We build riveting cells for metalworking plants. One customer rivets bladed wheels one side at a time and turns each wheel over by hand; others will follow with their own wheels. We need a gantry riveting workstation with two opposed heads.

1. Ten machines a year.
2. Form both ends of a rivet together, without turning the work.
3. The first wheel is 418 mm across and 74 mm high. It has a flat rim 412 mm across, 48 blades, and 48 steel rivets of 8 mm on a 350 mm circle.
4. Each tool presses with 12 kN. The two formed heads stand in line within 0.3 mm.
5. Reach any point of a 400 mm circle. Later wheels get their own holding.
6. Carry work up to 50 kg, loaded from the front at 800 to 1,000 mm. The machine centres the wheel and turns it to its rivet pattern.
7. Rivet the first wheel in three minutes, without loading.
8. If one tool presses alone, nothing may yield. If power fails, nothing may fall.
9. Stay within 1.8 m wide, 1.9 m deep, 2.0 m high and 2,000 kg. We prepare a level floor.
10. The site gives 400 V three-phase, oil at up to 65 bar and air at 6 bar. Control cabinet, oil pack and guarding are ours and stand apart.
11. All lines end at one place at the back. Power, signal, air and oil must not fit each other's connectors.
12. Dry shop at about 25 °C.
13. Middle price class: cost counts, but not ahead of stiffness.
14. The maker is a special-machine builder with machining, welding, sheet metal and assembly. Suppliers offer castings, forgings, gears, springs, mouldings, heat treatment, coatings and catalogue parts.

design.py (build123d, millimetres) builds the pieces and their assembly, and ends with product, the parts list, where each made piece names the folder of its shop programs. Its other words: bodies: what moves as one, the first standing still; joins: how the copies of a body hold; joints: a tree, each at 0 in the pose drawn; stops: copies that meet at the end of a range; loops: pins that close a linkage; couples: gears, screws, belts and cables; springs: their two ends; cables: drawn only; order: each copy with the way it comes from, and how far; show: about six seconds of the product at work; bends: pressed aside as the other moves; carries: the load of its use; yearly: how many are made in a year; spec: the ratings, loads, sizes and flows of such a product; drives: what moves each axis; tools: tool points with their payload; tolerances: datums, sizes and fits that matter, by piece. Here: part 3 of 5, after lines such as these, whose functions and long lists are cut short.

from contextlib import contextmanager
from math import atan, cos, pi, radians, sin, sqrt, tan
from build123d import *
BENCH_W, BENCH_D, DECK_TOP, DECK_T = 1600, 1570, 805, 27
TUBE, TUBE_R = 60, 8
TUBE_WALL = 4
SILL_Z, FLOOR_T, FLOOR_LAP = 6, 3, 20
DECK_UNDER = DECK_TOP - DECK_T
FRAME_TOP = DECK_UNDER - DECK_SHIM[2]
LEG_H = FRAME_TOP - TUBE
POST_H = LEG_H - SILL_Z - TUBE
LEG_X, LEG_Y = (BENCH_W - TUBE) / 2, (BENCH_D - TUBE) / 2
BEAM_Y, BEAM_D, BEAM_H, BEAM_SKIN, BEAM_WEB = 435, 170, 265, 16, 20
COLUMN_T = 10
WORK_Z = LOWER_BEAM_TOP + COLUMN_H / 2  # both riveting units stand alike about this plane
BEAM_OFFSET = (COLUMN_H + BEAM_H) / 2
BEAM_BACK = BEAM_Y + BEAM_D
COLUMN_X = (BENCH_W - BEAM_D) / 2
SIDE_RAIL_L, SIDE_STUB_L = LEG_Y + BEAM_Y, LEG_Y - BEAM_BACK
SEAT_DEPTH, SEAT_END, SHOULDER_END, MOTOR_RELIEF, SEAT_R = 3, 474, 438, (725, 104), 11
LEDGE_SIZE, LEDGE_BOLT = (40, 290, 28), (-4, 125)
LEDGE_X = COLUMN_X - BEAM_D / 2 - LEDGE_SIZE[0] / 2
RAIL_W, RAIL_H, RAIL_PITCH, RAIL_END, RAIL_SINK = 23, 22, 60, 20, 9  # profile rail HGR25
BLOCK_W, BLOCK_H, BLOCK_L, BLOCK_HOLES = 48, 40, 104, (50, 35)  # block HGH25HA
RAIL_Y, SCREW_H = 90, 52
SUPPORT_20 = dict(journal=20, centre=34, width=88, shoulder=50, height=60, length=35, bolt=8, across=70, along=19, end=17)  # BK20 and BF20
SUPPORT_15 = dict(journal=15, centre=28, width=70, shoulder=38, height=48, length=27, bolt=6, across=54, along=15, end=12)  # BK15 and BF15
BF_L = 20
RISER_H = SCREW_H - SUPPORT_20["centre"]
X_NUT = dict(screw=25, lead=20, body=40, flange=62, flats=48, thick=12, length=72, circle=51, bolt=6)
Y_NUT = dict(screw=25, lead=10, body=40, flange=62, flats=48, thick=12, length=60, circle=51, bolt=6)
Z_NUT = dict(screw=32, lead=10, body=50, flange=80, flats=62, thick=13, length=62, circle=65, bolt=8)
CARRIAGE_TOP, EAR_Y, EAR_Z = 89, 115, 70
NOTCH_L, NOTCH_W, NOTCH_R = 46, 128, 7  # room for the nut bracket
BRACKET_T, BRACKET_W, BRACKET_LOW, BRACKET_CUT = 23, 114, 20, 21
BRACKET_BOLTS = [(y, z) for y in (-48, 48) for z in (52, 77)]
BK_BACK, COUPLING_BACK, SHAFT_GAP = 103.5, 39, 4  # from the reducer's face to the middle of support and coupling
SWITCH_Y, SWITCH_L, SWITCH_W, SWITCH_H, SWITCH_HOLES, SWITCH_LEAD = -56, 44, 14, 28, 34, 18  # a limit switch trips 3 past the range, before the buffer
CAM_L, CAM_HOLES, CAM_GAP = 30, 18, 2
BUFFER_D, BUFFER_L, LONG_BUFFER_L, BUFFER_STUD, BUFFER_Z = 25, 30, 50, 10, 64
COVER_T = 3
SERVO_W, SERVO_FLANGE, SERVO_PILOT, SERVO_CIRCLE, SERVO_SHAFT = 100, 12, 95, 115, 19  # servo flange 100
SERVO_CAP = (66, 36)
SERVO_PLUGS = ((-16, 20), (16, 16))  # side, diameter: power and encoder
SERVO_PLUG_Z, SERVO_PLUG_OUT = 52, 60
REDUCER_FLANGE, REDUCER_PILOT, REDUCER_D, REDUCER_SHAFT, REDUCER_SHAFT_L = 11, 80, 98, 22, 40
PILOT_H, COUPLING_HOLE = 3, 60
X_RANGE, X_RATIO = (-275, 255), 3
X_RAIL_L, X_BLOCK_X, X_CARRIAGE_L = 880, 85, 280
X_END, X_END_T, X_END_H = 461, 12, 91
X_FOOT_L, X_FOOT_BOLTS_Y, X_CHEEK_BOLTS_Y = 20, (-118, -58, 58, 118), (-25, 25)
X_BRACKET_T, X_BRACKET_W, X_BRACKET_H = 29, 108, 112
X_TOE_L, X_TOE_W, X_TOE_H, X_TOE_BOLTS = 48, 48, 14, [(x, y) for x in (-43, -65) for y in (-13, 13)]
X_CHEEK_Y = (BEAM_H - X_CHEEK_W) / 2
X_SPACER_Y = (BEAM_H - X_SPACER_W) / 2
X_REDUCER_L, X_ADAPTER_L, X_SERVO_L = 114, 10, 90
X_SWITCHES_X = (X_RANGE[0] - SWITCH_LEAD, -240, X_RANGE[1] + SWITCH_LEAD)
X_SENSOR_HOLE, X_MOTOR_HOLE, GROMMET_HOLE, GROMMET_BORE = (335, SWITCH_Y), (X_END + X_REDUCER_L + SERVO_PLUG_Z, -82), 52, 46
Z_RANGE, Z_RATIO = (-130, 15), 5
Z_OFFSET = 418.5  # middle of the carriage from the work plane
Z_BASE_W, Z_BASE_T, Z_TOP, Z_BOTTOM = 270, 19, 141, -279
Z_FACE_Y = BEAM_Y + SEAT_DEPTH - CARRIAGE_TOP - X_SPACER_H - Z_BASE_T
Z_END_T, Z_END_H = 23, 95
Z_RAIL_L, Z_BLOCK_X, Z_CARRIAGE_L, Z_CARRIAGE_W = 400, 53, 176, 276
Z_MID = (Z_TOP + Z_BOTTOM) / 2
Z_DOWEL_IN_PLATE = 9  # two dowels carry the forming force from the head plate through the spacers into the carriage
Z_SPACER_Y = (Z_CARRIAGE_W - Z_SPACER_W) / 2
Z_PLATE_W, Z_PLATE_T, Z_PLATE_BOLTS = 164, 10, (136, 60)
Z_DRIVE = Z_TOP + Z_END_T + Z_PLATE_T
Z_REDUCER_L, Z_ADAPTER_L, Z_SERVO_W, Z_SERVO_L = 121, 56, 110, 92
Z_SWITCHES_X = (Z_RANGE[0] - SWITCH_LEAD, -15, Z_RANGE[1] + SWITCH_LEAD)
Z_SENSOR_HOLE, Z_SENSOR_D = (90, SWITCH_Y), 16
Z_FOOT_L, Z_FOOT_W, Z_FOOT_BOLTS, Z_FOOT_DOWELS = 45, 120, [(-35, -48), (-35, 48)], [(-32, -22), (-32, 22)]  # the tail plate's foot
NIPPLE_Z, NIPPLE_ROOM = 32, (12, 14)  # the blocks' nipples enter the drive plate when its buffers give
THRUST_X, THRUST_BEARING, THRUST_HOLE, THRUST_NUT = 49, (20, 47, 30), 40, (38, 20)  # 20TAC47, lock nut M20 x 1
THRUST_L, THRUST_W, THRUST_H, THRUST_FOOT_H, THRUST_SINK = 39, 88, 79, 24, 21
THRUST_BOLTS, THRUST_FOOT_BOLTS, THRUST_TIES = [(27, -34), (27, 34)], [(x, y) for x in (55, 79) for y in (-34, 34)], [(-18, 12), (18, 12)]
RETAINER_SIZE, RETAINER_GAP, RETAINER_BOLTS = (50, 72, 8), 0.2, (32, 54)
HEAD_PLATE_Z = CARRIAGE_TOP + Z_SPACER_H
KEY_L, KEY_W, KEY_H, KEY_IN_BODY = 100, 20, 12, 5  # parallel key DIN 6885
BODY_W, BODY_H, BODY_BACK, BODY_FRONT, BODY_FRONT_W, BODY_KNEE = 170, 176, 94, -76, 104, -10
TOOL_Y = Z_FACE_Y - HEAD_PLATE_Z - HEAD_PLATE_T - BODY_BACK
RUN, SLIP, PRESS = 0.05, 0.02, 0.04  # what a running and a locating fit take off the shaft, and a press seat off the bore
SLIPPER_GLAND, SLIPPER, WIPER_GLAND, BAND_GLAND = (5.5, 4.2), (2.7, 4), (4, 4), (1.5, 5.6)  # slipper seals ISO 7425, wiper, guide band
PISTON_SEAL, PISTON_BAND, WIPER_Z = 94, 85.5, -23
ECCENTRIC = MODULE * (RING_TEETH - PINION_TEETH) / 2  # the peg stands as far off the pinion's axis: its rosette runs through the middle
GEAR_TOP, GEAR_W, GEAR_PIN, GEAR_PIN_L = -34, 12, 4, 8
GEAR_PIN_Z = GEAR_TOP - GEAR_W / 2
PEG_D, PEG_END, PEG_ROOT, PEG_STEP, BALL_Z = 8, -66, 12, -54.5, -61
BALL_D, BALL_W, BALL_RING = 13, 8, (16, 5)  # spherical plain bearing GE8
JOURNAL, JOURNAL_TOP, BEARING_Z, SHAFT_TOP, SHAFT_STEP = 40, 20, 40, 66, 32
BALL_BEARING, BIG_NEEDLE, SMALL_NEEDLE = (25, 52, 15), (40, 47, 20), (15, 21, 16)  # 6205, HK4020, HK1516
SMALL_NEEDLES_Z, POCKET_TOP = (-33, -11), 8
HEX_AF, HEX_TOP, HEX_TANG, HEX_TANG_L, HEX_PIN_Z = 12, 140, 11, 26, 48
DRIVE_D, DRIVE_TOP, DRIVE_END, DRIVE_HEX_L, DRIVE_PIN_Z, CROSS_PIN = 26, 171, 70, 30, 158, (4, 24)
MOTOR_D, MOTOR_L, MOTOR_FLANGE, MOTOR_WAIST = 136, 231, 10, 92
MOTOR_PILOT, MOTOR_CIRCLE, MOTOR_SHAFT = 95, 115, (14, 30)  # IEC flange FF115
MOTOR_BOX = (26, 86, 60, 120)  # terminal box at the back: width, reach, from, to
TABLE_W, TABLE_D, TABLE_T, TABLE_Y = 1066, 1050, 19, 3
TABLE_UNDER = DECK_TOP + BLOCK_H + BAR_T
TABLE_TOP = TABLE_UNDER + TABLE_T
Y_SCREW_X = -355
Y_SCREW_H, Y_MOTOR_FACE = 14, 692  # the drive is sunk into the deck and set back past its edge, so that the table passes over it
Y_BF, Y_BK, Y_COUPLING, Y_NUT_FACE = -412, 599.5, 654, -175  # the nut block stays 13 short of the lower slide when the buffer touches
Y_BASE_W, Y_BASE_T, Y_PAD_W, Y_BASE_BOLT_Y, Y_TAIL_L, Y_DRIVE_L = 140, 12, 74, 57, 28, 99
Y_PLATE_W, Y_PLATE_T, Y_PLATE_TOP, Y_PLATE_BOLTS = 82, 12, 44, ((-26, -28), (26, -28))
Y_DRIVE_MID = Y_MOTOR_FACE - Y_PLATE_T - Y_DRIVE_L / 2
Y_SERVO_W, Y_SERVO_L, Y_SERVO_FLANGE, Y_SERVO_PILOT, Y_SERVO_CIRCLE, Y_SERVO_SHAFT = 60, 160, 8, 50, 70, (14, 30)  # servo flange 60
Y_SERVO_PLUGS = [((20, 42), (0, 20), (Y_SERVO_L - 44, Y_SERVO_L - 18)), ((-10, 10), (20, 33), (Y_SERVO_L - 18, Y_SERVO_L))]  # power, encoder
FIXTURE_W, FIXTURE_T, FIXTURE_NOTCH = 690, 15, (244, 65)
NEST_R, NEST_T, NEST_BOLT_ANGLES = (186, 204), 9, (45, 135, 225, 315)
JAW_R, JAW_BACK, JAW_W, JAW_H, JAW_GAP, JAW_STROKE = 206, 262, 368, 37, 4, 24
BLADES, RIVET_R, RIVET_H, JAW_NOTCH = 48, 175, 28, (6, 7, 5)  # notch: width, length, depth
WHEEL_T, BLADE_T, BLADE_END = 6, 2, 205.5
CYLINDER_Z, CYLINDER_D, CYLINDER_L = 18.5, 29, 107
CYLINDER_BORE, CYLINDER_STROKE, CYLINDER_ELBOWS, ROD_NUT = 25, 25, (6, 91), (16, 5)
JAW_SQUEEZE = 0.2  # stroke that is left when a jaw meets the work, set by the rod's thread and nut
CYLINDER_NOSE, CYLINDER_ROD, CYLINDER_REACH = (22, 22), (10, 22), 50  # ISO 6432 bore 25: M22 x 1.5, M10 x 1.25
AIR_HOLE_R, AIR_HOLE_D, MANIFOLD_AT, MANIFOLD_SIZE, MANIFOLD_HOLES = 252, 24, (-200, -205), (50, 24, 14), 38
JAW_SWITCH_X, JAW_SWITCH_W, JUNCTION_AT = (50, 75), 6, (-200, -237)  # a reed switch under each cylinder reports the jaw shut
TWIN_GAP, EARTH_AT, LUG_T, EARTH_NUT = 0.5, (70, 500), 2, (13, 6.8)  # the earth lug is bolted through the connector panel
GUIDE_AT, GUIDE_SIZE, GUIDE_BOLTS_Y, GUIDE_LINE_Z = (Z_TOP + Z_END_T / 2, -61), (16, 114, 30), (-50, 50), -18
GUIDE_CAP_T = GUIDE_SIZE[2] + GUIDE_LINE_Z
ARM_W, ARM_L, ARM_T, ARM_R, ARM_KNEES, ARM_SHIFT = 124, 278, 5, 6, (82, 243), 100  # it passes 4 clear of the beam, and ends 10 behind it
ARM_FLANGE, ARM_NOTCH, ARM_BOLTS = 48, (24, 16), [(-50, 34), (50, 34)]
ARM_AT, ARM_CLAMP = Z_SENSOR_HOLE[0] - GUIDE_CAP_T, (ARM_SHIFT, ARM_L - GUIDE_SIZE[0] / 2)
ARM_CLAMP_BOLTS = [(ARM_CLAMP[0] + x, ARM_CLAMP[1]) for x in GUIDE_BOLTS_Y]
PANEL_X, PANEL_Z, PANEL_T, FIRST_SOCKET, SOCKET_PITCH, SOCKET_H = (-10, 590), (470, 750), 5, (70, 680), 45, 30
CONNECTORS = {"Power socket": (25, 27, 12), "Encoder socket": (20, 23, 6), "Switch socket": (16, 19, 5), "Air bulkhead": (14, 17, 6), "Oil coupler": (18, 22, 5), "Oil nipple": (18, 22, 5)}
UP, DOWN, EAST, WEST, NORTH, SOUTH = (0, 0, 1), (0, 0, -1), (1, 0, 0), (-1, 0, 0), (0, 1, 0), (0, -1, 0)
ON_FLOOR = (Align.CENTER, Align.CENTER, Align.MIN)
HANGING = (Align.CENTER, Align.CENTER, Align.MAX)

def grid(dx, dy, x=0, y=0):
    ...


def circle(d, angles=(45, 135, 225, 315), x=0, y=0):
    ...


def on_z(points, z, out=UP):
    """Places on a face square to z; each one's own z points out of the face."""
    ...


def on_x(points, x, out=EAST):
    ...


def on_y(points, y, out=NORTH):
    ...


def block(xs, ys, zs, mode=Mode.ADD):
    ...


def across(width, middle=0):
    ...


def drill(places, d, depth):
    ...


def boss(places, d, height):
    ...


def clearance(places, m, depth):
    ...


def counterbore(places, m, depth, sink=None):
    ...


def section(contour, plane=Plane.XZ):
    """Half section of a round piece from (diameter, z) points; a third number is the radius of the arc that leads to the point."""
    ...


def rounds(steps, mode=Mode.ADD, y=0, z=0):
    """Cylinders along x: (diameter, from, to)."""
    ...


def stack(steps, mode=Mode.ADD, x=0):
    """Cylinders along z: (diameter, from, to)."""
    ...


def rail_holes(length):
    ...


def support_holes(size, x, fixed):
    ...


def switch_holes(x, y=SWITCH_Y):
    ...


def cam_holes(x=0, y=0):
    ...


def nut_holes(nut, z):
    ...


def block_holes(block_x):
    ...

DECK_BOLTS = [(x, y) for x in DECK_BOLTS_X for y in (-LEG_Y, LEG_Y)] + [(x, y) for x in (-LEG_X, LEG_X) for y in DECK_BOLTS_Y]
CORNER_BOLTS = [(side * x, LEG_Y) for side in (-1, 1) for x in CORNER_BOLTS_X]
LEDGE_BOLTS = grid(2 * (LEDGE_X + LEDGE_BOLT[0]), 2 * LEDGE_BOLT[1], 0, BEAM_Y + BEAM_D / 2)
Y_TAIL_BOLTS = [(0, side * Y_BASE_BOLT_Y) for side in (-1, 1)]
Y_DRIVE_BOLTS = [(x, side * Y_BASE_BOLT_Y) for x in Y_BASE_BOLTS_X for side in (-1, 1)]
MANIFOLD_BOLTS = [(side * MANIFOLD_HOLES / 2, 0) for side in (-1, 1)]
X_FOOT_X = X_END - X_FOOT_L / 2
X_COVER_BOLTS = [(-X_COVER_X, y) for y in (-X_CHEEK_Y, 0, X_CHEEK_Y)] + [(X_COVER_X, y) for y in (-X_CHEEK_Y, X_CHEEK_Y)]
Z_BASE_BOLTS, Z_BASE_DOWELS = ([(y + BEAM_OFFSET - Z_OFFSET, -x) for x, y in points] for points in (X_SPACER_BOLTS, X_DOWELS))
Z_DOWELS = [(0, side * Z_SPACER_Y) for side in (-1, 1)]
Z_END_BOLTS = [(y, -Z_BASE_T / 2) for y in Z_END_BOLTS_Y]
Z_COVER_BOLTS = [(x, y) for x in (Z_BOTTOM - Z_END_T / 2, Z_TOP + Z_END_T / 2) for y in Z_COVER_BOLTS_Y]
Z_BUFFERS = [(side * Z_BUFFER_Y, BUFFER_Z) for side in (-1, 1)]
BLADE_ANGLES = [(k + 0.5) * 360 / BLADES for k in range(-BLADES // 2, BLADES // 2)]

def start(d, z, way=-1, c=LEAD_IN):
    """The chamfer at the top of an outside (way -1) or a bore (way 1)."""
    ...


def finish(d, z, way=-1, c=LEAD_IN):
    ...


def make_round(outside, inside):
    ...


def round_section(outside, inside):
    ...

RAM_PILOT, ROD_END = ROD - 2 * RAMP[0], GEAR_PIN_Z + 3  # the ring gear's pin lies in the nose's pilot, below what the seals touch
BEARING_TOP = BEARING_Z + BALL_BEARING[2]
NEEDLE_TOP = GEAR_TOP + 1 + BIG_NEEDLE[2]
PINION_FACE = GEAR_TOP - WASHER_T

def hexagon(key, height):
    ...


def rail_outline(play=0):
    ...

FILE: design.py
def make_rail(length):
    with BuildPart() as part:
        extrude(rail_outline(), length / 2, both=True)
        counterbore(on_z([(x, 0) for x in rail_holes(length)], RAIL_H), 6, RAIL_H, RAIL_SINK)
    return part.part


def make_block():
    """Steel body, two end caps with wipers, and a grease nipple at +x."""
    with BuildPart() as part:
        block(across(78), across(BLOCK_W), (5.5, BLOCK_H))
        block(across(BLOCK_L), across(BLOCK_W - 2), (5.5, BLOCK_H - 1))
        rounds([(7, BLOCK_L / 2, BLOCK_L / 2 + 5), (5, BLOCK_L / 2 + 5, BLOCK_L / 2 + 10)], z=NIPPLE_Z)
        extrude(rail_outline(0.04), BLOCK_L, both=True, mode=Mode.SUBTRACT)
        drill(on_z(grid(*BLOCK_HOLES), BLOCK_H), 6, 9)
    return part.part


def shoulder_before(size, fixed):
    return fixed - size["length"] / 2 - 4


def make_ball_screw(nut, size, tail, shoulder, end):
    """Along x, from the middle of the floating support, past the shoulder for the fixed one, to its end."""
    with BuildPart() as part:
        rounds([(size["journal"], tail - 8, tail + 6), (nut["screw"], tail + 6, shoulder), (size["journal"], shoulder, shoulder + size["length"] + 20), (size["end"], shoulder + size["length"] + 20, end)])
    return part.part


def make_x_screw():
    return make_ball_screw(X_NUT, SUPPORT_20, BF_L / 2 - X_END, shoulder_before(SUPPORT_20, X_END - BK_BACK), X_END - REDUCER_SHAFT_L - SHAFT_GAP)


def make_z_screw():
    return make_ball_screw(Z_NUT, SUPPORT_20, Z_BOTTOM + BF_L / 2, THRUST_X, Z_DRIVE - REDUCER_SHAFT_L - SHAFT_GAP)


def make_y_screw():
    return make_ball_screw(Y_NUT, SUPPORT_15, Y_BF, shoulder_before(SUPPORT_15, Y_BK), Y_MOTOR_FACE - Y_SERVO_SHAFT[1] - SHAFT_GAP)


def make_ball_nut(nut):
    """x = 0 is the face of the flange that bears."""
    with BuildPart() as part:
        rounds([(nut["flange"], -nut["thick"], 0), (nut["body"] - SLIP, 0, nut["length"] - nut["thick"])])
        block(across(200), across(200), across(nut["flats"]), Mode.INTERSECT)
        rounds([(nut["screw"] + RUN, -nut["thick"], nut["length"])], Mode.SUBTRACT)
        clearance(on_x(nut_holes(nut, 0), 0), nut["bolt"], nut["thick"])
    return part.part


def make_support(size, fixed):
    """The housing with the outer rings; its origin lies on the screw's axis."""
    length, floor, bearing = size["length"] if fixed else BF_L, -size["centre"], size["journal"] + 16
    with BuildPart() as part:
        block(across(length), across(size["width"]), (floor, floor + size["shoulder"]))
        block(across(length), across(size["across"] - 2 * size["bolt"] - 2), (floor, floor + size["height"]))
        rounds([(size["journal"] + (10.1 if fixed else 13), -length, length), (bearing + RUN, *across(length - 8 + RUN))], Mode.SUBTRACT)
        counterbore(on_z(support_holes(size, 0, fixed), floor + size["shoulder"]), size["bolt"], size["shoulder"])
    return part.part


def make_support_ring(size, fixed):
    """The inner rings; at the fixed end with spacers and lock nut."""
    length, d = size["length"] if fixed else BF_L, size["journal"]
    with BuildPart() as part:
        rounds([(d + 16, *across(length - 8))])
        if fixed:
            rounds([(d + 10, *across(length + 8))])
            block((length / 2 + 4, length / 2 + 14), across(d + 10), across(d + 10))
        rounds([(d, -length, length + 20)], Mode.SUBTRACT)
    return part.part


def make_coupling(size, screw_end, shaft):
    """Two clamp hubs with a disc pack between them."""
    d, length = size
    with BuildPart() as part:
        rounds([(d, -length / 2, -5), (d - 8, -5, -1), (d, -1, 1), (d - 8, 1, 5), (d, 5, length / 2)])
        rounds([(screw_end, -length / 2, -3), (shaft, -3, length / 2)], Mode.SUBTRACT)
    return part.part


def square(width, corner, z):
    with BuildSketch(Plane.XY.offset(z)) as sketch:
        Rectangle(width, width)
        chamfer(sketch.vertices(), corner)
    return sketch.sketch


def make_reducer(length, adapter):
    """z = 0 is the output face."""
    with BuildPart() as part:
        extrude(square(SERVO_W, 4, 0), REDUCER_FLANGE)
        stack([(REDUCER_PILOT - SLIP, -PILOT_H, 0), (REDUCER_D, 0, length)])
        extrude(square(SERVO_W, 4, length - adapter), adapter)
        stack([(REDUCER_SHAFT + RUN, -PILOT_H, 10), (76, 10, 56), (36 + RUN, 56, length), (SERVO_PILOT, length - PILOT_H - 0.5, length)], Mode.SUBTRACT)
        drill(on_z(circle(SERVO_CIRCLE), 0, DOWN), 8, REDUCER_FLANGE)
        drill(on_z(circle(SERVO_CIRCLE), length), 8, min(adapter, 14))
    return part.part


def make_reducer_output():
    """Shaft and planet carrier."""
    with BuildPart() as part:
        stack([(REDUCER_SHAFT, -REDUCER_SHAFT_L, 10.1), (75, 10.1, 48)])
        stack([(21, 24, 48)], Mode.SUBTRACT)
    return part.part


def make_reducer_input(length):
    """Sun gear and clamp hub."""
    with BuildPart() as part:
        stack([(20, 25, 48.1), (50, 48.1, 55.9), (36, 55.9, length - 6)])
        stack([(SERVO_SHAFT, length - 47, length)], Mode.SUBTRACT)
    return part.part


def make_servo(width, length):
    """z = 0 is the flange face; the plugs point to -y."""
    with BuildPart() as part:
        extrude(square(width, 4, 0), SERVO_FLANGE)
        with BuildSketch(Plane.XY.offset(SERVO_FLANGE)):
            Rectangle(width - 2, width - 2)
            with PolarLocations(SERVO_CIRCLE / 2 + 15, 4, 45):
                SlotOverall(44, 14, mode=Mode.SUBTRACT)
        extrude(amount=length - SERVO_FLANGE)
        stack([(SERVO_PILOT - SLIP, -PILOT_H, 0), (SERVO_CAP[0], length, length + SERVO_CAP[1])])
        chamfer(part.edges().sort_by(Axis.Z)[-1], 2)
        for x, d in SERVO_PLUGS:
            boss(on_y([(x, SERVO_PLUG_Z)], -40, SOUTH), d, SERVO_PLUG_OUT - 40)
        stack([(SERVO_SHAFT + RUN, -PILOT_H, length + 20), (61, 13.9, length - 3.9)], Mode.SUBTRACT)
        clearance(on_z(circle(SERVO_CIRCLE), SERVO_FLANGE), 8, SERVO_FLANGE)
    return part.part


def make_servo_rotor(length):
    with BuildPart() as part:
        stack([(SERVO_SHAFT, -45, length + 18), (60, 14, length - 4)])
    return part.part


def make_y_servo():
    """z = 0 is the flange face; the plugs lie at its far end."""
    with BuildPart() as part:
        extrude(square(Y_SERVO_W, 2, 0), Y_SERVO_FLANGE)
        with BuildSketch(Plane.XY.offset(Y_SERVO_FLANGE)):
            Rectangle(Y_SERVO_W - 2, Y_SERVO_W - 2)
            with Locations(*grid(Y_SERVO_W, Y_SERVO_W)):
                RectangleRounded(22, 22, 5, mode=Mode.SUBTRACT)
        extrude(amount=Y_SERVO_L - 45)
        extrude(square(Y_SERVO_W, 15, Y_SERVO_L - 42), 10)
        extrude(square(Y_SERVO_W - 8, 9, Y_SERVO_L - 32), 32)
        stack([(Y_SERVO_PILOT - SLIP, -PILOT_H, 0)])
        for plug in Y_SERVO_PLUGS:
            block(*plug)
        stack([(Y_SERVO_SHAFT[0] + RUN, -PILOT_H, Y_SERVO_L - 10), (35, 11.9, 110.1)], Mode.SUBTRACT)
        clearance(on_z(circle(Y_SERVO_CIRCLE), Y_SERVO_FLANGE), 5, Y_SERVO_FLANGE)
    return part.part


def make_y_rotor():
    with BuildPart() as part:
        stack([(Y_SERVO_SHAFT[0], -Y_SERVO_SHAFT[1], Y_SERVO_L - 12), (34, 12, 110)])
    return part.part


def make_head_motor():
    """z = 0 is the flange face."""
    hood = MOTOR_L - 37
    outside = [(0, MOTOR_L), (MOTOR_D - 60, MOTOR_L), (MOTOR_D, hood + 7, 30), (MOTOR_D, hood + 0.5), (MOTOR_D - 1, hood), (MOTOR_D, hood - 0.5), (MOTOR_D, 54), (MOTOR_D - 24, 40, 15), (MOTOR_WAIST, 36),
               (MOTOR_WAIST, MOTOR_FLANGE), (MOTOR_D, MOTOR_FLANGE), (MOTOR_D, 0), (MOTOR_PILOT - SLIP, 0), (MOTOR_PILOT - SLIP, -PILOT_H), (0, -PILOT_H)]
    with BuildPart() as part:
        revolve(section(outside), Axis.Z)
        block(across(MOTOR_BOX[0]), (0, MOTOR_BOX[1]), MOTOR_BOX[2:])
        with BuildSketch(Plane.XY.offset(MOTOR_L)), PolarLocations(26, 16):
            SlotOverall(20, 3.5)
        extrude(amount=-3, mode=Mode.SUBTRACT)  # fan grille
        stack([(MOTOR_SHAFT[0] + RUN, -PILOT_H, hood), (77, 59.9, 160.1)], Mode.SUBTRACT)
        clearance(on_z(circle(MOTOR_CIRCLE), MOTOR_FLANGE), 8, MOTOR_FLANGE)
    return part.part

def make_head_rotor():
    with BuildPart() as part:
        stack([(MOTOR_SHAFT[0] - SLIP, -MOTOR_SHAFT[1], MOTOR_L - 40), (76, 60, 160)])
        drill(on_x([(0, DRIVE_PIN_Z - BODY_H)], MOTOR_SHAFT[0] / 2), CROSS_PIN[0], MOTOR_SHAFT[0])
    return part.part


def make_ball_joint_ring():
    with BuildPart() as part:
        Cylinder(BALL_RING[0] / 2, BALL_RING[1])
        Sphere(BALL_D / 2 + SLIP, mode=Mode.SUBTRACT)
    return part.part


def make_ball_joint_ball():
    with BuildPart() as part:
        Sphere(BALL_D / 2)
        Box(BALL_D, BALL_D, BALL_W, mode=Mode.INTERSECT)
        Cylinder(PEG_D / 2, BALL_D, mode=Mode.SUBTRACT)
    return part.part


def make_lock_nut(bore, d, length):
    with BuildPart() as part:
        stack([(d, 1.5, length), (d - 6, 0, 1.5)])
        stack([(bore, 0, length)], Mode.SUBTRACT)
        with PolarLocations(d / 2, 4):
            Box(4, 5, length, align=ON_FLOOR, mode=Mode.SUBTRACT)
    return part.part


def make_rod_nut():
    with BuildPart() as part:
        with BuildSketch():
            RegularPolygon(ROD_NUT[0] / 2, 6, major_radius=False)
            Circle(CYLINDER_ROD[0] / 2, mode=Mode.SUBTRACT)
        extrude(amount=ROD_NUT[1])
    return part.part


def make_earth_nut():
    with BuildPart() as part:
        hexagon(*EARTH_NUT)
        stack([(8, 0, EARTH_NUT[1])], Mode.SUBTRACT)
    return part.part


def make_spring_pin(d, length):
    """Sprung shut in its hole."""
    with BuildPart() as part:
        revolve(round_section([*start(d + PRESS, length, c=0.3), *finish(d + PRESS, 0, c=0.3)], [(0.6 * d, length), (0.6 * d, 0)]), Axis.Z)
    return part.part


def make_earth_lug():
    with BuildPart() as part:
        Cylinder(8, LUG_T, align=ON_FLOOR)
        block((0, 16), across(8), (0, LUG_T))
        rounds([(8, 14, 30)], z=4)
        drill(on_z([(0, 0)], LUG_T), 8.4, LUG_T)
    return part.part


def make_key():
    with BuildPart() as part:
        with BuildSketch():
            SlotOverall(KEY_L - 0.2, KEY_W - SLIP)
        extrude(amount=KEY_H)
    return part.part


def make_fitting(thread, key, bore, height=30, reach=11):
    """A threaded body with a hexagon, for a hose or a cable; the thread points to -z, and what takes a plug reaches beyond it."""
    with BuildPart() as part:
        hexagon(key, 7)
        stack([(thread, -11, 0), (thread - 3, -reach, 0), (key - 5, 7, height)])
        stack([(bore, -reach, height)], Mode.SUBTRACT)
    return part.part


def make_connector(piece):
    return make_fitting(*CONNECTORS[piece], SOCKET_H, 25)


def make_buffer(length):
    with BuildPart() as part:
        stack([(BUFFER_D, 0, length), (6, -BUFFER_STUD, 0)])
    return part.part


def make_switch():
    with BuildPart() as part:
        block(across(SWITCH_L), across(SWITCH_W), (0, 5))
        block(across(SWITCH_L - 20), across(SWITCH_W), (0, SWITCH_H))
        clearance(on_z(switch_holes(0, 0), 5), 4, 5)
    return part.part


def make_grommet(hole, bore, thickness):
    with BuildPart() as part:
        stack([(hole, 0, thickness), (hole + 4, -1.5, 0), (hole + 4, thickness, thickness + 1.5)])
        stack([(bore, -2, thickness + 2)], Mode.SUBTRACT)
    return part.part


def make_manifold():
    with BuildPart() as part:
        Box(*MANIFOLD_SIZE, align=HANGING)
        counterbore(on_z(MANIFOLD_BOLTS, -MANIFOLD_SIZE[2], DOWN), 4, MANIFOLD_SIZE[2], 4.5)
    return part.part


def make_cylinder_barrel():
    """x = 0 bears on the jaw; the elbows point down."""
    with BuildPart() as part:
        rounds([(CYLINDER_NOSE[0], -CYLINDER_NOSE[1], 0), (CYLINDER_D, 0, CYLINDER_L)])
        chamfer(part.edges().sort_by(Axis.X)[-1], 1.5)
        for x in CYLINDER_ELBOWS:
            block((x, x + 10), across(10), (-30, 0))
        rounds([(CYLINDER_ROD[0] + RUN, -CYLINDER_NOSE[1], 20), (CYLINDER_BORE, 20, CYLINDER_L - 30)], Mode.SUBTRACT)
    return part.part


def make_jaw_switch():
    with BuildPart() as part:
        block(JAW_SWITCH_X, across(JAW_SWITCH_W), (-CYLINDER_D / 2 - JAW_SWITCH_W, 0))
        rounds([(CYLINDER_D, 0, CYLINDER_L)], Mode.SUBTRACT)
    return part.part


def make_cylinder_rod():
    with BuildPart() as part:
        rounds([(CYLINDER_ROD[0], -CYLINDER_REACH, 50), (CYLINDER_BORE - RUN, 20 + CYLINDER_STROKE - JAW_SQUEEZE, CYLINDER_L - 30 - JAW_SQUEEZE)])
    return part.part


# The work: a bladed wheel whose blades are riveted to a disc. z = 0 lies on the nest.
def make_work_wheel():
    with BuildPart() as part:
        revolve(section([(60, 0), (2 * JAW_R - RUN, 0), (2 * JAW_R - RUN, WHEEL_T), (200, WHEEL_T), (194, 18), (60, 18)]), Axis.Z)
        with BuildSketch(Plane.XY.offset(WHEEL_T)), PolarLocations(BLADE_END, BLADES, BLADE_ANGLES[0]):
            Rectangle(93, BLADE_T, align=(Align.MAX, Align.CENTER))
        extrude(amount=18)
        with BuildSketch(Plane.XY.offset(JAW_H - NEST_T - JAW_NOTCH[2] + 0.5)), PolarLocations(JAW_R - 9, BLADES, BLADE_ANGLES[0]):
            Rectangle(24, BLADE_T)
        extrude(amount=4)
        with Locations((0, 0, 6)), PolarLocations(RIVET_R, BLADES, BLADE_ANGLES[0]):
            Cylinder(4, RIVET_H - 6, align=ON_FLOOR)
        with Locations((0, 0, 18)), PolarLocations(68, 16):
            Cylinder(5, 5, align=ON_FLOOR)
    return part.part


def make_work_hub():
    return make_round([(88, 56), (88, 44), (98, 40), (98, 30), (108, 26), (108, 18)], [(60, 56), (60, 18)])


def make_work_collar():
    return make_round([(88, 74), (92, 72), (92, 56)], [(74, 74), (70, 62), (60, 62), (60, 56)])


# ================================================================ where each copy stands, what it moves with, and how it is put in
PLACES, BODIES, JOINS, ORDER, JOINTS, COUPLES, DRIVES, LOOPS, SPRINGS, STOPS, CABLES, TOOLS = {}, {"frame": []}, [], [], [], [], [], [], [], [], [], []
STEPS, BENDS = [ORDER], []
WORLD = Location()
LEVELS, HANDS = {"lower": -1, "upper": 1}, {"Left": -1, "Right": 1}
CLEAR = 60  # how far a piece is drawn back beyond its seat
UNDER_BEAM = (0, 0, -350)  # from under the deck into the open bench


def frame(origin, x, z):
    return Plane(origin, x_dir=x, z_dir=z).location


def point(at, p=(0, 0, 0)):
    return [round(v, 3) for v in (at * Pos(*p)).position]


def way(at, v):
    return [round(a - b, 3) for a, b in zip((at * Pos(*v)).position, at.position)]


def add(piece, places, body="frame"):
    """Stands copies of a piece at these places, and gives their names."""
    names = []
    for at in places if isinstance(places, list) else [places]:
        PLACES.setdefault(piece, []).append(at)
        names.append(f"{piece}-{len(PLACES[piece])}")
    BODIES.setdefault(body, []).extend(names)
    return names


def put(names, at=WORLD, *moves):
    """A step of the order; the moves lead from the place outward, in the frame given."""
    step = {"put": list(names)}
    if len(moves) == 1:
        travel = Vector(*moves[0]).length
        step.update({"from": [v / travel for v in way(at, moves[0])], "travel": travel})
    elif moves:
        step["path"] = [way(at, move) for move in moves]
    STEPS[-1].append(step)
    return names


def fit(piece, places, body="frame", at=WORLD, *moves):
    return put(add(piece, places, body), at, *moves)


@contextmanager
def group(name, at, *moves):
    """What is built aside, and then put in as one."""
    STEPS.append([])
    yield
    steps = STEPS.pop()
    STEPS[-1].append({"group": name, "steps": steps})
    put([f"@{name}"], at, *moves)


def screws(kind, m, length, at, places, body="frame", sink=0, then=()):
    """Screws at places in the frame given, their heads sunk so deep; all come from one side."""
    seats = [at * p * Pos(0, 0, -sink) for p in places]
    out = (places[0] * Pos(0, 0, length + sink + 2)).position - places[0].position
    return fit(f"{kind} M{m}x{length}", seats, body, at, tuple(out), *then)


def cap(*args, **more):
    return screws("Cap screw", *args, **more)


def flat(*args, **more):
    return screws("Flat screw", *args, **more)


def join(kind, firsts, seconds):
    JOINS.extend([a, b, kind] for a in firsts for b in seconds)


def joint(name, kind, on, moves, at, axis, **more):
    JOINTS.append({"name": name, "type": kind, "on": on, "moves": moves, "at": point(at), "axis": way(at, axis), **more})


def build_bench():
    upright, lengthways = Rot(0, 90, 0), Rot(0, 0, 90)
    sill, top = SILL_Z + TUBE / 2, FRAME_TOP - TUBE / 2
    sheets = fit("Floor sheet", [Pos(0, 0, SILL_Z - FLOOR_T) * Rot(0, 0, a) for a in (0, 180)])
    cross = fit("Cross sill", [Pos(0, y, sill) for y in (-LEG_Y, 0, LEG_Y)], "frame", WORLD, (0, 0, 100))
    sides = fit("Side sill", [Pos(x, 0, sill) * lengthways for x in (-LEG_X, LEG_X)], "frame", WORLD, (0, 0, 100))
    legs = fit("Leg", [Pos(x, y, LEG_H / 2) * upright for x, y in grid(2 * LEG_X, 2 * LEG_Y)], "frame", WORLD, (0, 0, 100))
    posts = fit("Post", [Pos(x, y, LEG_H - POST_H / 2) * upright for x, y in ((0, -LEG_Y), (0, LEG_Y), (-LEG_X, 0), (LEG_X, 0))], "frame", WORLD, (0, 0, 700))
    tops = put(add("Top tube", Pos(0, -LEG_Y, top)) + add("Back tube", Pos(0, LEG_Y, top) * Rot(0, 0, 180)), WORLD, (0, 0, 100))
    front, back = BEAM_Y - SIDE_RAIL_L / 2, BEAM_BACK + SIDE_STUB_L / 2
    tubes = put([add(f"{name} side tube", frame((side * LEG_X, front, top), NORTH, (0, 0, side)))[0] for name, side in HANDS.items()], WORLD, (0, 0, 100))
    stubs = fit("Side stub", [frame((side * LEG_X, back, top), SOUTH, (0, 0, -side)) for side in (-1, 1)], "frame", WORLD, (0, 0, 100))
    panel = fit("Connector panel", PANEL_FRAME, "frame", WORLD, (0, 50, 0))
    # MIG welds; the floor sheets and the panel are stitched on.
    join("weld", panel, [tops[1], posts[1]])
    join("weld", sheets[:1], [*cross[1:], *sides])
    join("weld", sheets[1:], [*cross[:2], *sides])
    join("weld", cross[1:2], sides)
    for k in (0, 1):
        join("weld", [cross[2 * k], tops[k]], [legs[k], legs[k + 2], posts[k]])
        join("weld", [sides[k]], [legs[2 * k], legs[2 * k + 1], posts[k + 2]])
        join("weld", [tubes[k]], [legs[2 * k], posts[k + 2], tops[0]])
        join("weld", [stubs[k]], [legs[2 * k + 1], tops[1]])
    return tubes, stubs


def beam_frame(level):
    return frame((0, BEAM_Y, WORK_Z + LEVELS[level] * BEAM_OFFSET), EAST, SOUTH)


def x_frame(level):
    return beam_frame(level) * Pos(0, 0, -SEAT_DEPTH)


def z_frame(level):
    return frame((0, Z_FACE_Y, WORK_Z + LEVELS[level] * Z_OFFSET), (0, 0, LEVELS[level]), SOUTH)


def head_frame(level):
    return frame((0, TOOL_Y, WORK_Z + LEVELS[level] * (Z_OFFSET - BODY_H / 2)), (LEVELS[level], 0, 0), (0, 0, LEVELS[level]))


Y_FRAME = frame((Y_SCREW_X, 0, DECK_TOP), NORTH, UP)
TABLE_FRAME = Pos(0, TABLE_Y, TABLE_UNDER)
FIXTURE_FRAME = Pos(0, TABLE_Y, TABLE_TOP + FIXTURE_T)
PANEL_FRAME = frame((0, BENCH_D / 2, 0), EAST, SOUTH)


def build_beam(level, move):
    at = beam_frame(level)
    web = lambda y: at * frame((0, y - BEAM_WEB / 2, -BEAM_D / 2), EAST, NORTH)
    edge = (BEAM_H - BEAM_WEB) / 2
    with group(f"{level} beam", WORLD, move):
        back = fit(f"{level.capitalize()} beam back", at * Pos(0, 0, -BEAM_D))
        middle = fit("Beam web", web(0), "frame", at, (0, 0, 200))
        face = fit("Beam face", at, "frame", at, (0, 0, 100))
        outer = [fit("Beam web", web(side * edge), "frame", at, (0, side * 100, 0))[0] for side in (-1, 1)]
    join("weld", back + face, middle + outer)
    return outer[level == "lower"], face + back


def build_portal(tubes, stubs):
    """It is lowered into the bench as one finished frame."""
    with group("portal", WORLD, (0, 0, 400)):
        lower_web, lower_skins = build_beam("lower", (0, 0, 100))
        columns = []
        for k, side in enumerate((-1, 1)):
            middle = Pos(side * COLUMN_X, BEAM_Y + BEAM_D / 2, WORK_Z)
            with group(f"column {k + 1}", WORLD, (0, 0, 200)):
                walls = fit("Column side", [middle * frame((s * (BEAM_D / 2 - COLUMN_T), 0, 0), UP, (s, 0, 0)) for s in (-1, 1)])
                faces = [fit("Column face", middle * frame((0, s * (BEAM_D / 2 - COLUMN_T), 0), UP, (0, s, 0)), "frame", WORLD, (0, s * 50, 0))[0] for s in (-1, 1)]
            columns.append((walls, faces))
        upper_web, upper_skins = build_beam("upper", (0, 0, 100))
        for k, (walls, faces) in enumerate(columns):
            side = 2 * k - 1
            ledge = fit("Deck ledge", frame((side * LEDGE_X, BEAM_Y + BEAM_D / 2, DECK_UNDER), (side, 0, 0), UP), "frame", WORLD, (-side * 20, 0, 0), (0, -300, 0))
            join("weld", walls, [*faces, lower_web, upper_web])
            join("weld", ledge, [walls[1 - k]])
            for face, *others in zip(faces, lower_skins, upper_skins, (tubes[k], stubs[k])):
                join("weld", [face], others)


def build_deck():
    fit("Deck shim", on_z(DECK_BOLTS + CORNER_BOLTS, FRAME_TOP), "frame", WORLD, (0, 0, 20))
    with group("deck", WORLD, (0, 0, 40), (0, -BENCH_D - CLEAR, 0)):
        fit("Deck", Pos(0, 0, DECK_UNDER))
        for piece, x, bolts in (("Y tail base", Y_BF, Y_TAIL_BOLTS), ("Y drive base", Y_DRIVE_MID, Y_DRIVE_BOLTS)):
            fit(piece, Y_FRAME * Pos(x, 0, 0), "frame", WORLD, (0, 0, -CLEAR))
            cap(8, 25, Y_FRAME * Pos(x, 0, 0), on_z(bolts, -DECK_T - Y_BASE_T, DOWN))
        fit("Y motor plate", Y_FRAME * Pos(Y_MOTOR_FACE, 0, 0), "frame", WORLD, (0, 0, 100))
        cap(6, 25, Y_FRAME, on_x(Y_PLATE_BOLTS, Y_MOTOR_FACE), then=[(0, 0, -CLEAR)])
    cap(10, 40, WORLD, on_z(LEDGE_BOLTS, DECK_UNDER - LEDGE_SIZE[2], DOWN), then=[UNDER_BEAM])
    for name in HANDS:
        fit(f"{name} deck corner", Pos(0, 0, DECK_UNDER), "frame", WORLD, (0, 0, 40), (0, 200, 0))
    for x, y in ((0, -LEG_Y), (0, LEG_Y), (-LEG_X, 0), (LEG_X, 0)):
        row = [p for p in DECK_BOLTS + CORNER_BOLTS if p[0] == x or p[1] == y]
        cap(10, 20, WORLD, on_z(row, FRAME_TOP - TUBE_WALL, DOWN), then=[UNDER_BEAM, (x / 5, y / 5, 0)])


def build_guides(axis, at, length, rails, blocks, fixed, moving, come):
    """Rails along x of the frame; their blocks are slid on from one end. rails: (x, y) of the middles, blocks: their x."""
    fit(f"{axis} rail", [at * Pos(x, y, 0) for x, y in rails], fixed, at, (0, 0, CLEAR))
    cap(6, 25, at, on_z([(x + dx, y) for x, y in rails for dx in rail_holes(length)], RAIL_H), fixed, RAIL_SINK)
    for x in sorted(blocks, key=lambda x: come * x):
        travel = length / 2 + come * (rails[0][0] - x) + BLOCK_L / 2 + 12
        fit(f"{axis} block", [at * Pos(x, y, 0) * Rot(0, 0, 180 * (x == min(blocks))) for _, y in rails], moving, at, (come * travel, 0, 0))


def build_screw(axis, at, nut, nut_face, end, supports, bracket, bodies):
    """The ball screw with nut, bracket and bought supports; at lies on its axis."""
    still, moving, turning = bodies
    screw, ball_nut = add(f"{axis} ball screw", at, turning), add(f"{axis} ball nut", at * Pos(nut_face, 0, 0), moving)
    put(screw + ball_nut)
    fit(bracket[0], bracket[1], moving, at, (end + CLEAR - nut_face, 0, 0))
    cap(nut["bolt"], 30 if nut["bolt"] == 8 else 20, at, on_x(nut_holes(nut, 0), nut_face - nut["thick"], WEST), moving)
    for kind, x in supports.items():
        ring = add(f"{kind} inner ring", at * Pos(x, 0, 0), turning)
        put(add(f"{kind} support", at * Pos(x, 0, 0), still) + ring, at, (100 if x > nut_face else -100, 0, 0))
        join("press", ring, screw)  # a push fit, held by the unit's own lock nut or circlip
    return screw, ball_nut


def build_thrust_block(at, still, turning):
    """On the end of a vertical screw; at lies on the screw's axis, at its shoulder."""
    along, against, off = at * frame((0, 0, 0), UP, EAST), at * frame((0, 0, 0), UP, WEST), (120, 0, 0)
    fit("Bearing retainer", against, still, at, off)
    put(add("Thrust bearing outer ring", along, still) + add("Thrust bearing inner ring", along, turning), at, off)
    fit("Thrust block", at * Pos(0, 0, -SCREW_H), still, at, off)
    flat(5, 20, against, on_z(grid(*RETAINER_BOLTS), RETAINER_SIZE[2]), still)
    fit("Thrust nut", along * Pos(0, 0, THRUST_BEARING[2]), turning, at, off)


def bolt_support(at, size, x, fixed, length, body, height=SCREW_H):
    cap(size["bolt"], length, at, on_z(support_holes(size, x, fixed), height - size["centre"] + size["shoulder"]), body, size["bolt"] + 0.5, then=[(0, 0, CLEAR)])


def build_gear_motor(axis, at, length, bodies, fasten):
    """Reducer and servo along z of the frame; fasten bolts the reducer to what carries it."""
    still, turning, fast = bodies
    # The coupling is clamped to the reducer first; its other hub lies in the open.
    with group(f"{turning} reducer", at, (0, 0, 80)):
        output, hub = add(f"{axis} reducer output", at, turning), add(f"{axis} reducer input", at, fast)
        put(add(f"{axis} reducer", at, still) + output + hub)
        coupling = fit("Slide coupling", at * frame((0, 0, -COUPLING_BACK), UP, EAST), turning, at, (0, 0, -CLEAR))
    fasten()
    servo, rotor = add(f"{axis} servo", at * Pos(0, 0, length), still), add(f"{axis} servo rotor", at * Pos(0, 0, length), fast)
    put(servo + rotor, at, (0, 0, CLEAR), (-20, 0, 0), (0, 0, 4 * CLEAR))
    cap(8, 20, at, on_z(circle(SERVO_CIRCLE), length + SERVO_FLANGE), still, then=[(0, 0, 100)])
    join("clamp", hub, rotor)
    join("clamp", coupling, output)
    return coupling, hub + output, servo + rotor


def drive_slide(name, at, travel, nut, bodies, screw, motor, rating, gearing=None):
    still, moving, turning = bodies
    joint(name, "slide", still, moving, at, EAST, range=list(travel))
    joint(turning, "hinge", still, turning, at, EAST)
    COUPLES.append({"follows": turning, "drive": name, "ratio": -360 / nut["lead"], "between": screw, "unit": True})
    if gearing:
        fast, ratio, pair = gearing
        joint(fast, "hinge", still, fast, at, EAST)
        COUPLES.append({"follows": fast, "drive": turning, "ratio": ratio, "between": pair, "unit": True})
    DRIVES.append({"joint": name, "by": motor, **rating})


def build_switches(at, xs, y, body):
    fit("Inductive switch", [at * Pos(x, y, 0) for x in xs], body, at, (0, 0, CLEAR))
    cap(4, 12, at, on_z([p for x in xs for p in switch_holes(x, y)], 5), body, then=[(0, 0, CLEAR)])


def build_carriage(name, piece, at, length, block_x, body):
    with group(name, at, (0, 0, 100)):
        carriage = fit(piece, at, body)
        fit("Switch flag", at * Pos(0, SWITCH_Y, BLOCK_H), body, at, (0, 0, -20))
        cap(4, 16, at, on_z(cam_holes(0, SWITCH_Y), SWITCH_H + CAM_GAP, DOWN), body, 4.5)
    cap(6, 30, at, on_z(block_holes(block_x), CARRIAGE_TOP), body, 26)
    cap(8, 40, at, on_x(BRACKET_BOLTS, NOTCH_L - length / 2 - BRACKET_T, WEST), body, then=[(0, 0, CLEAR)])
    return carriage


def build_cross_slide(level):
    at, name = x_frame(level), f"{level} X"
    moving, turning, fast = f"{level} cross slide", f"{name} screw", f"{name} rotor"
    axis, drive, face = at * Pos(0, 0, SCREW_H), at * frame((X_END, 0, SCREW_H), DOWN, EAST), NOTCH_L - X_CARRIAGE_L / 2
    beam = beam_frame(level)
    fit("Large grommet", beam * Pos(*X_MOTOR_HOLE, -BEAM_SKIN), "frame", at, (0, 0, 30))
    fit("Large grommet", beam * Pos(*X_MOTOR_HOLE, -BEAM_D), "frame", at, (0, 0, -30))
    fit("Small grommet", beam * Pos(*X_SENSOR_HOLE, -BEAM_SKIN), "frame", at, (0, 0, 30))
    build_guides("X", at, X_RAIL_L, [(0, -RAIL_Y), (0, RAIL_Y)], (-X_BLOCK_X, X_BLOCK_X), "frame", moving, -1)
    fit("X motor bracket", at * Pos(X_END, 0, 0), "frame", at, (0, 0, 130))
    cap(8, 25, at * Pos(X_END, 0, 0), on_z(X_TOE_BOLTS, X_TOE_H))
    fasten = lambda: cap(8, 30, at, on_x(circle(SERVO_CIRCLE, y=SCREW_H), X_END - X_BRACKET_T, WEST), sink=9)
    coupling, gears, motor = build_gear_motor("X", drive, X_REDUCER_L, ("frame", turning, fast), fasten)
    fit("Drive riser", at * Pos(X_END - BK_BACK, 0, 0), "frame", at, (0, 0, CLEAR))
    with group(turning, at, (-CLEAR, 0, 0), (0, 0, 130)):
        screw, nut = build_screw("X", axis, X_NUT, face - BRACKET_T, X_END, {"BK20": X_END - BK_BACK, "BF20": BF_L / 2 - X_END}, ("X nut bracket", at * Pos(face, 0, 0)), ("frame", moving, turning))
    join("clamp", coupling, screw)
    bolt_support(at, SUPPORT_20, X_END - BK_BACK, True, 70, "frame")
    fit("X end plate", at * Pos(-X_END, 0, 0), "frame", at, (0, -BEAM_H - 5, 0))
    fit("X cheek", [at * Pos(X_END, side * X_CHEEK_Y, 0) * Rot(0, 0, 180) for side in (-1, 1)], "frame", at, (0, 0, 130))
    cap(8, 30, at, on_z([(-X_FOOT_X, y) for y in X_FOOT_BOLTS_Y] + [(X_FOOT_X, side * X_CHEEK_Y + y) for side in (-1, 1) for y in X_CHEEK_BOLTS_Y], RISER_H), then=[(0, 0, CLEAR)])
    bolt_support(at, SUPPORT_20, BF_L / 2 - X_END, False, 55, "frame")
    for piece, side in (("Buffer", -1), ("Long buffer", 1)):
        fit(piece, [at * p for p in on_x([(-X_CHEEK_Y, BUFFER_Z), (X_CHEEK_Y, BUFFER_Z)], side * X_END, (-side, 0, 0))], "frame", at, (-side * 15, 0, 0), (0, 0, CLEAR))
    build_switches(at, X_SWITCHES_X, SWITCH_Y, "frame")
    build_carriage(moving, "X carriage", at, X_CARRIAGE_L, X_BLOCK_X, moving)
    fit("X cover", at * Pos(0, 0, X_END_H), "frame", at, (0, 0, CLEAR))
    flat(4, 12, at, on_z(X_COVER_BOLTS, X_END_H + COVER_T))
    fit("X spacer", [at * Rot(0, 0, a) * Pos(0, X_SPACER_Y, CARRIAGE_TOP) for a in (0, 180)], moving, at, (0, 0, CLEAR))
    # 3.2 N m x 3 on a lead of 20
    drive_slide(name, axis, X_RANGE, X_NUT, ("frame", moving, turning), screw + nut, motor, dict(rated=2600, peak=7800, speed=333), (fast, X_RATIO, gears))


def build_cable_arm(at, body):
    """The lines are clamped behind the drive plate, lie on the arm across the beam, and are clamped again beyond it."""
    guide, arm = at * Pos(*GUIDE_AT, -Z_BASE_T), at * frame((ARM_AT, GUIDE_AT[1], -Z_BASE_T), SOUTH, EAST)
    for half in ("Cable guide", "Guide cap"):
        fit(half, guide, body, at, (0, 0, -20))
    cap(5, 40, guide, on_z([(0, y) for y in GUIDE_BOLTS_Y], -GUIDE_SIZE[2], DOWN), body)
    fit("Cable arm", arm, body, arm, (0, 50, 0), (0, 0, 120))
    cap(8, 20, arm, on_y(ARM_BOLTS, ARM_T), body)
    for side in (1, -1):
        fit("Guide cap", arm * frame((*ARM_CLAMP, GUIDE_CAP_T - side * GUIDE_LINE_Z), (0, side, 0), (0, 0, side)), body, arm, (0, 0, 20))
    cap(5, 30, arm, on_z(ARM_CLAMP_BOLTS, 2 * GUIDE_CAP_T), body)


def build_vertical_slide(level):
    at, name = z_frame(level), f"{level} Z"
    still, moving, turning, fast = f"{level} cross slide", f"{level} head", f"{name} screw", f"{name} rotor"
    axis, drive, face = at * Pos(0, 0, SCREW_H), at * frame((Z_DRIVE, 0, SCREW_H), NORTH, EAST), NOTCH_L - Z_CARRIAGE_L / 2
    tail, thrust = Z_BOTTOM + BF_L / 2, at * Pos(THRUST_X, 0, 0)

    def end_plate(piece, end, buffer, move):
        with group(f"{level} {piece}", end, move):
            fit(piece, end, still)
            fit(buffer, [end * p for p in on_x(Z_BUFFERS, 0, WEST)], still, end, (-15, 0, 0))
        return end

    with group(f"{name} base", at, (0, 0, CLEAR)):
        base = fit("Z base", at, still)
        fit("Slide grommet", at * Pos(*Z_SENSOR_HOLE, -Z_BASE_T), still, at, (0, 0, 30))
    join("press", base, fit("Dowel 10x40", [at * p for p in on_z(Z_BASE_DOWELS, -44)], still, at, (0, 0, CLEAR)))
    cap(8, 40, at, on_z(Z_BASE_BOLTS, 0), still, 8.5)
    build_guides("Z", at, Z_RAIL_L, [(Z_MID, -RAIL_Y), (Z_MID, RAIL_Y)], (-Z_BLOCK_X, Z_BLOCK_X), still, moving, -1)
    end = end_plate("Z tail plate", at * Pos(Z_BOTTOM, 0, 0) * Rot(0, 0, 180), "Long buffer", (CLEAR, 0, 0))
    cap(8, 35, end, on_z(Z_FOOT_BOLTS, RISER_H), still, then=[(0, 0, CLEAR), (-300, 0, 0)])
    join("press", base, fit("Dowel 12x30", [end * p for p in on_z(Z_FOOT_DOWELS, -15)], still, at, (0, 0, 120)))
    with group(turning, at, (0, 0, 100)):
        screw, nut = build_screw("Z", axis, Z_NUT, face - BRACKET_T, Z_TOP, {"BF20": tail}, ("Z nut bracket", at * Pos(face, 0, 0)), (still, moving, turning))
        build_thrust_block(thrust * Pos(0, 0, SCREW_H), still, turning)
    cap(8, 70, thrust, on_z(THRUST_BOLTS, THRUST_H), still, THRUST_SINK)
    cap(8, 40, thrust, on_z(THRUST_FOOT_BOLTS, THRUST_FOOT_H), still, then=[(0, 0, CLEAR)])
    bolt_support(at, SUPPORT_20, tail, False, 70, still)
    build_switches(at, Z_SWITCHES_X, SWITCH_Y, still)
    carriage = build_carriage(f"{name} carriage", "Z carriage", at, Z_CARRIAGE_L, Z_BLOCK_X, moving)
    end = end_plate("Z drive plate", at * Pos(Z_TOP, 0, 0), "Buffer", (CLEAR, 0, 0))
    cap(6, 30, end, on_x(Z_END_BOLTS, Z_END_T), still, 7)
    cap(8, 30, end, on_x(THRUST_TIES, Z_END_T), still, 9)
    with group(f"{name} drive", at, (62, 0, 0), (0, 0, 130)):
        fit("Z motor plate", at * frame((Z_DRIVE - Z_PLATE_T, 0, SCREW_H), UP, EAST), still)
        fasten = lambda: flat(8, 20, at, on_x(circle(SERVO_CIRCLE, y=SCREW_H), Z_DRIVE - Z_PLATE_T, WEST), still)
        coupling, gears, motor = build_gear_motor("Z", drive, Z_REDUCER_L, (still, turning, fast), fasten)
    flat(8, 25, at, on_x(grid(*Z_PLATE_BOLTS, 0, SCREW_H), Z_DRIVE), still)
    join("clamp", coupling, screw)
    fit("Z cover", at * Pos(0, 0, Z_END_H), still, at, (0, 0, CLEAR))
    flat(4, 12, at, on_z(Z_COVER_BOLTS, Z_END_H + COVER_T), still)
    join("press", carriage, fit("Dowel 10x40", [at * p for p in on_z(Z_DOWELS, HEAD_PLATE_Z + Z_DOWEL_IN_PLATE - 40)], moving, at, (0, 0, CLEAR)))
    fit("Z spacer", [at * Pos(0, side * Z_SPACER_Y, CARRIAGE_TOP) for side in (-1, 1)], moving, at, (0, 0, CLEAR))
    build_cable_arm(at, still)
    # 4.8 N m x 5 on a lead of 10. The drive's current limit holds the motor to 9.2 N m: 46 N m at the coupling, 26 kN on the thrust bearings. The brake holds 25 kN
    drive_slide(name, axis, Z_RANGE, Z_NUT, (still, moving, turning), screw + nut, motor, dict(rated=13000, peak=26000, speed=100, brake=True), (fast, Z_RATIO, gears))


def build_ram(level, at):
    """The ram with the rosette gear inside it."""
    ram, eccentric, planet = (f"{level} {body}" for body in ("ram", "eccentric", "pinion"))
    off, above = at * Pos(ECCENTRIC, 0, 0), (0, 0, 200)
    crosswise = lambda z, x: at * on_x([(0, z)], x)[0]
    tube = fit("Ram", at, ram)
    fit("Piston seal", at * Pos(0, 0, PISTON_SEAL), ram, at, (0, 0, 100))
    fit("Guide band", at * Pos(0, 0, PISTON_BAND - BAND_GLAND[1] / 2), ram)
    STEPS[-1][-1]["in_place"] = "wound"
    with group(f"{level} eccentric shaft", at, (0, 0, -240)):
        shaft = fit("Eccentric shaft", at, eccentric)
        for z in SMALL_NEEDLES_Z[::-1]:
            join("press", shaft, fit("Pinion needle bearing", off * Pos(0, 0, z), eccentric, at, (0, 0, -CLEAR)))
        polygon = fit("Polygon shaft", at, eccentric, at, (0, 0, CLEAR))
        join("press", shaft + polygon, fit("Spring pin", crosswise(HEX_PIN_Z, -CROSS_PIN[1] / 2), eccentric, at, (40, 0, 0)))
        with group(f"{level} bearing sleeve", at, above):
            sleeve = fit("Bearing sleeve", at, ram)
            join("press", sleeve, fit("Shaft needle bearing", at * Pos(0, 0, NEEDLE_TOP - BIG_NEEDLE[2]), ram, at, (0, 0, -CLEAR)))
        inner = add("Ball bearing inner ring", at * Pos(0, 0, BEARING_Z), eccentric)
        put(inner + add("Ball bearing outer ring", at * Pos(0, 0, BEARING_Z), ram), at, (0, 0, 120))
        join("press", shaft, inner)
        fit("Lock nut", at * Pos(0, 0, BEARING_TOP), eccentric, at, (0, 0, 120))
    gear = fit("Ring gear", at, ram, at, (0, 0, -CLEAR))
    join("press", tube, fit("Dowel 4x8", crosswise(GEAR_PIN_Z, RAM_PILOT / 2 - GEAR_PIN_L - 0.3), ram, at, (20, 0, 0)))
    with group(f"{level} pinion", at, (0, 0, -100)):
        pinion = fit("Pinion", off, planet)
        fit("Thrust washer", off * Pos(0, 0, PINION_FACE), planet, at, (0, 0, CLEAR))
    fit("Pressure cup", at, ram, at, (0, 0, -CLEAR))
    return tube, polygon, gear, pinion
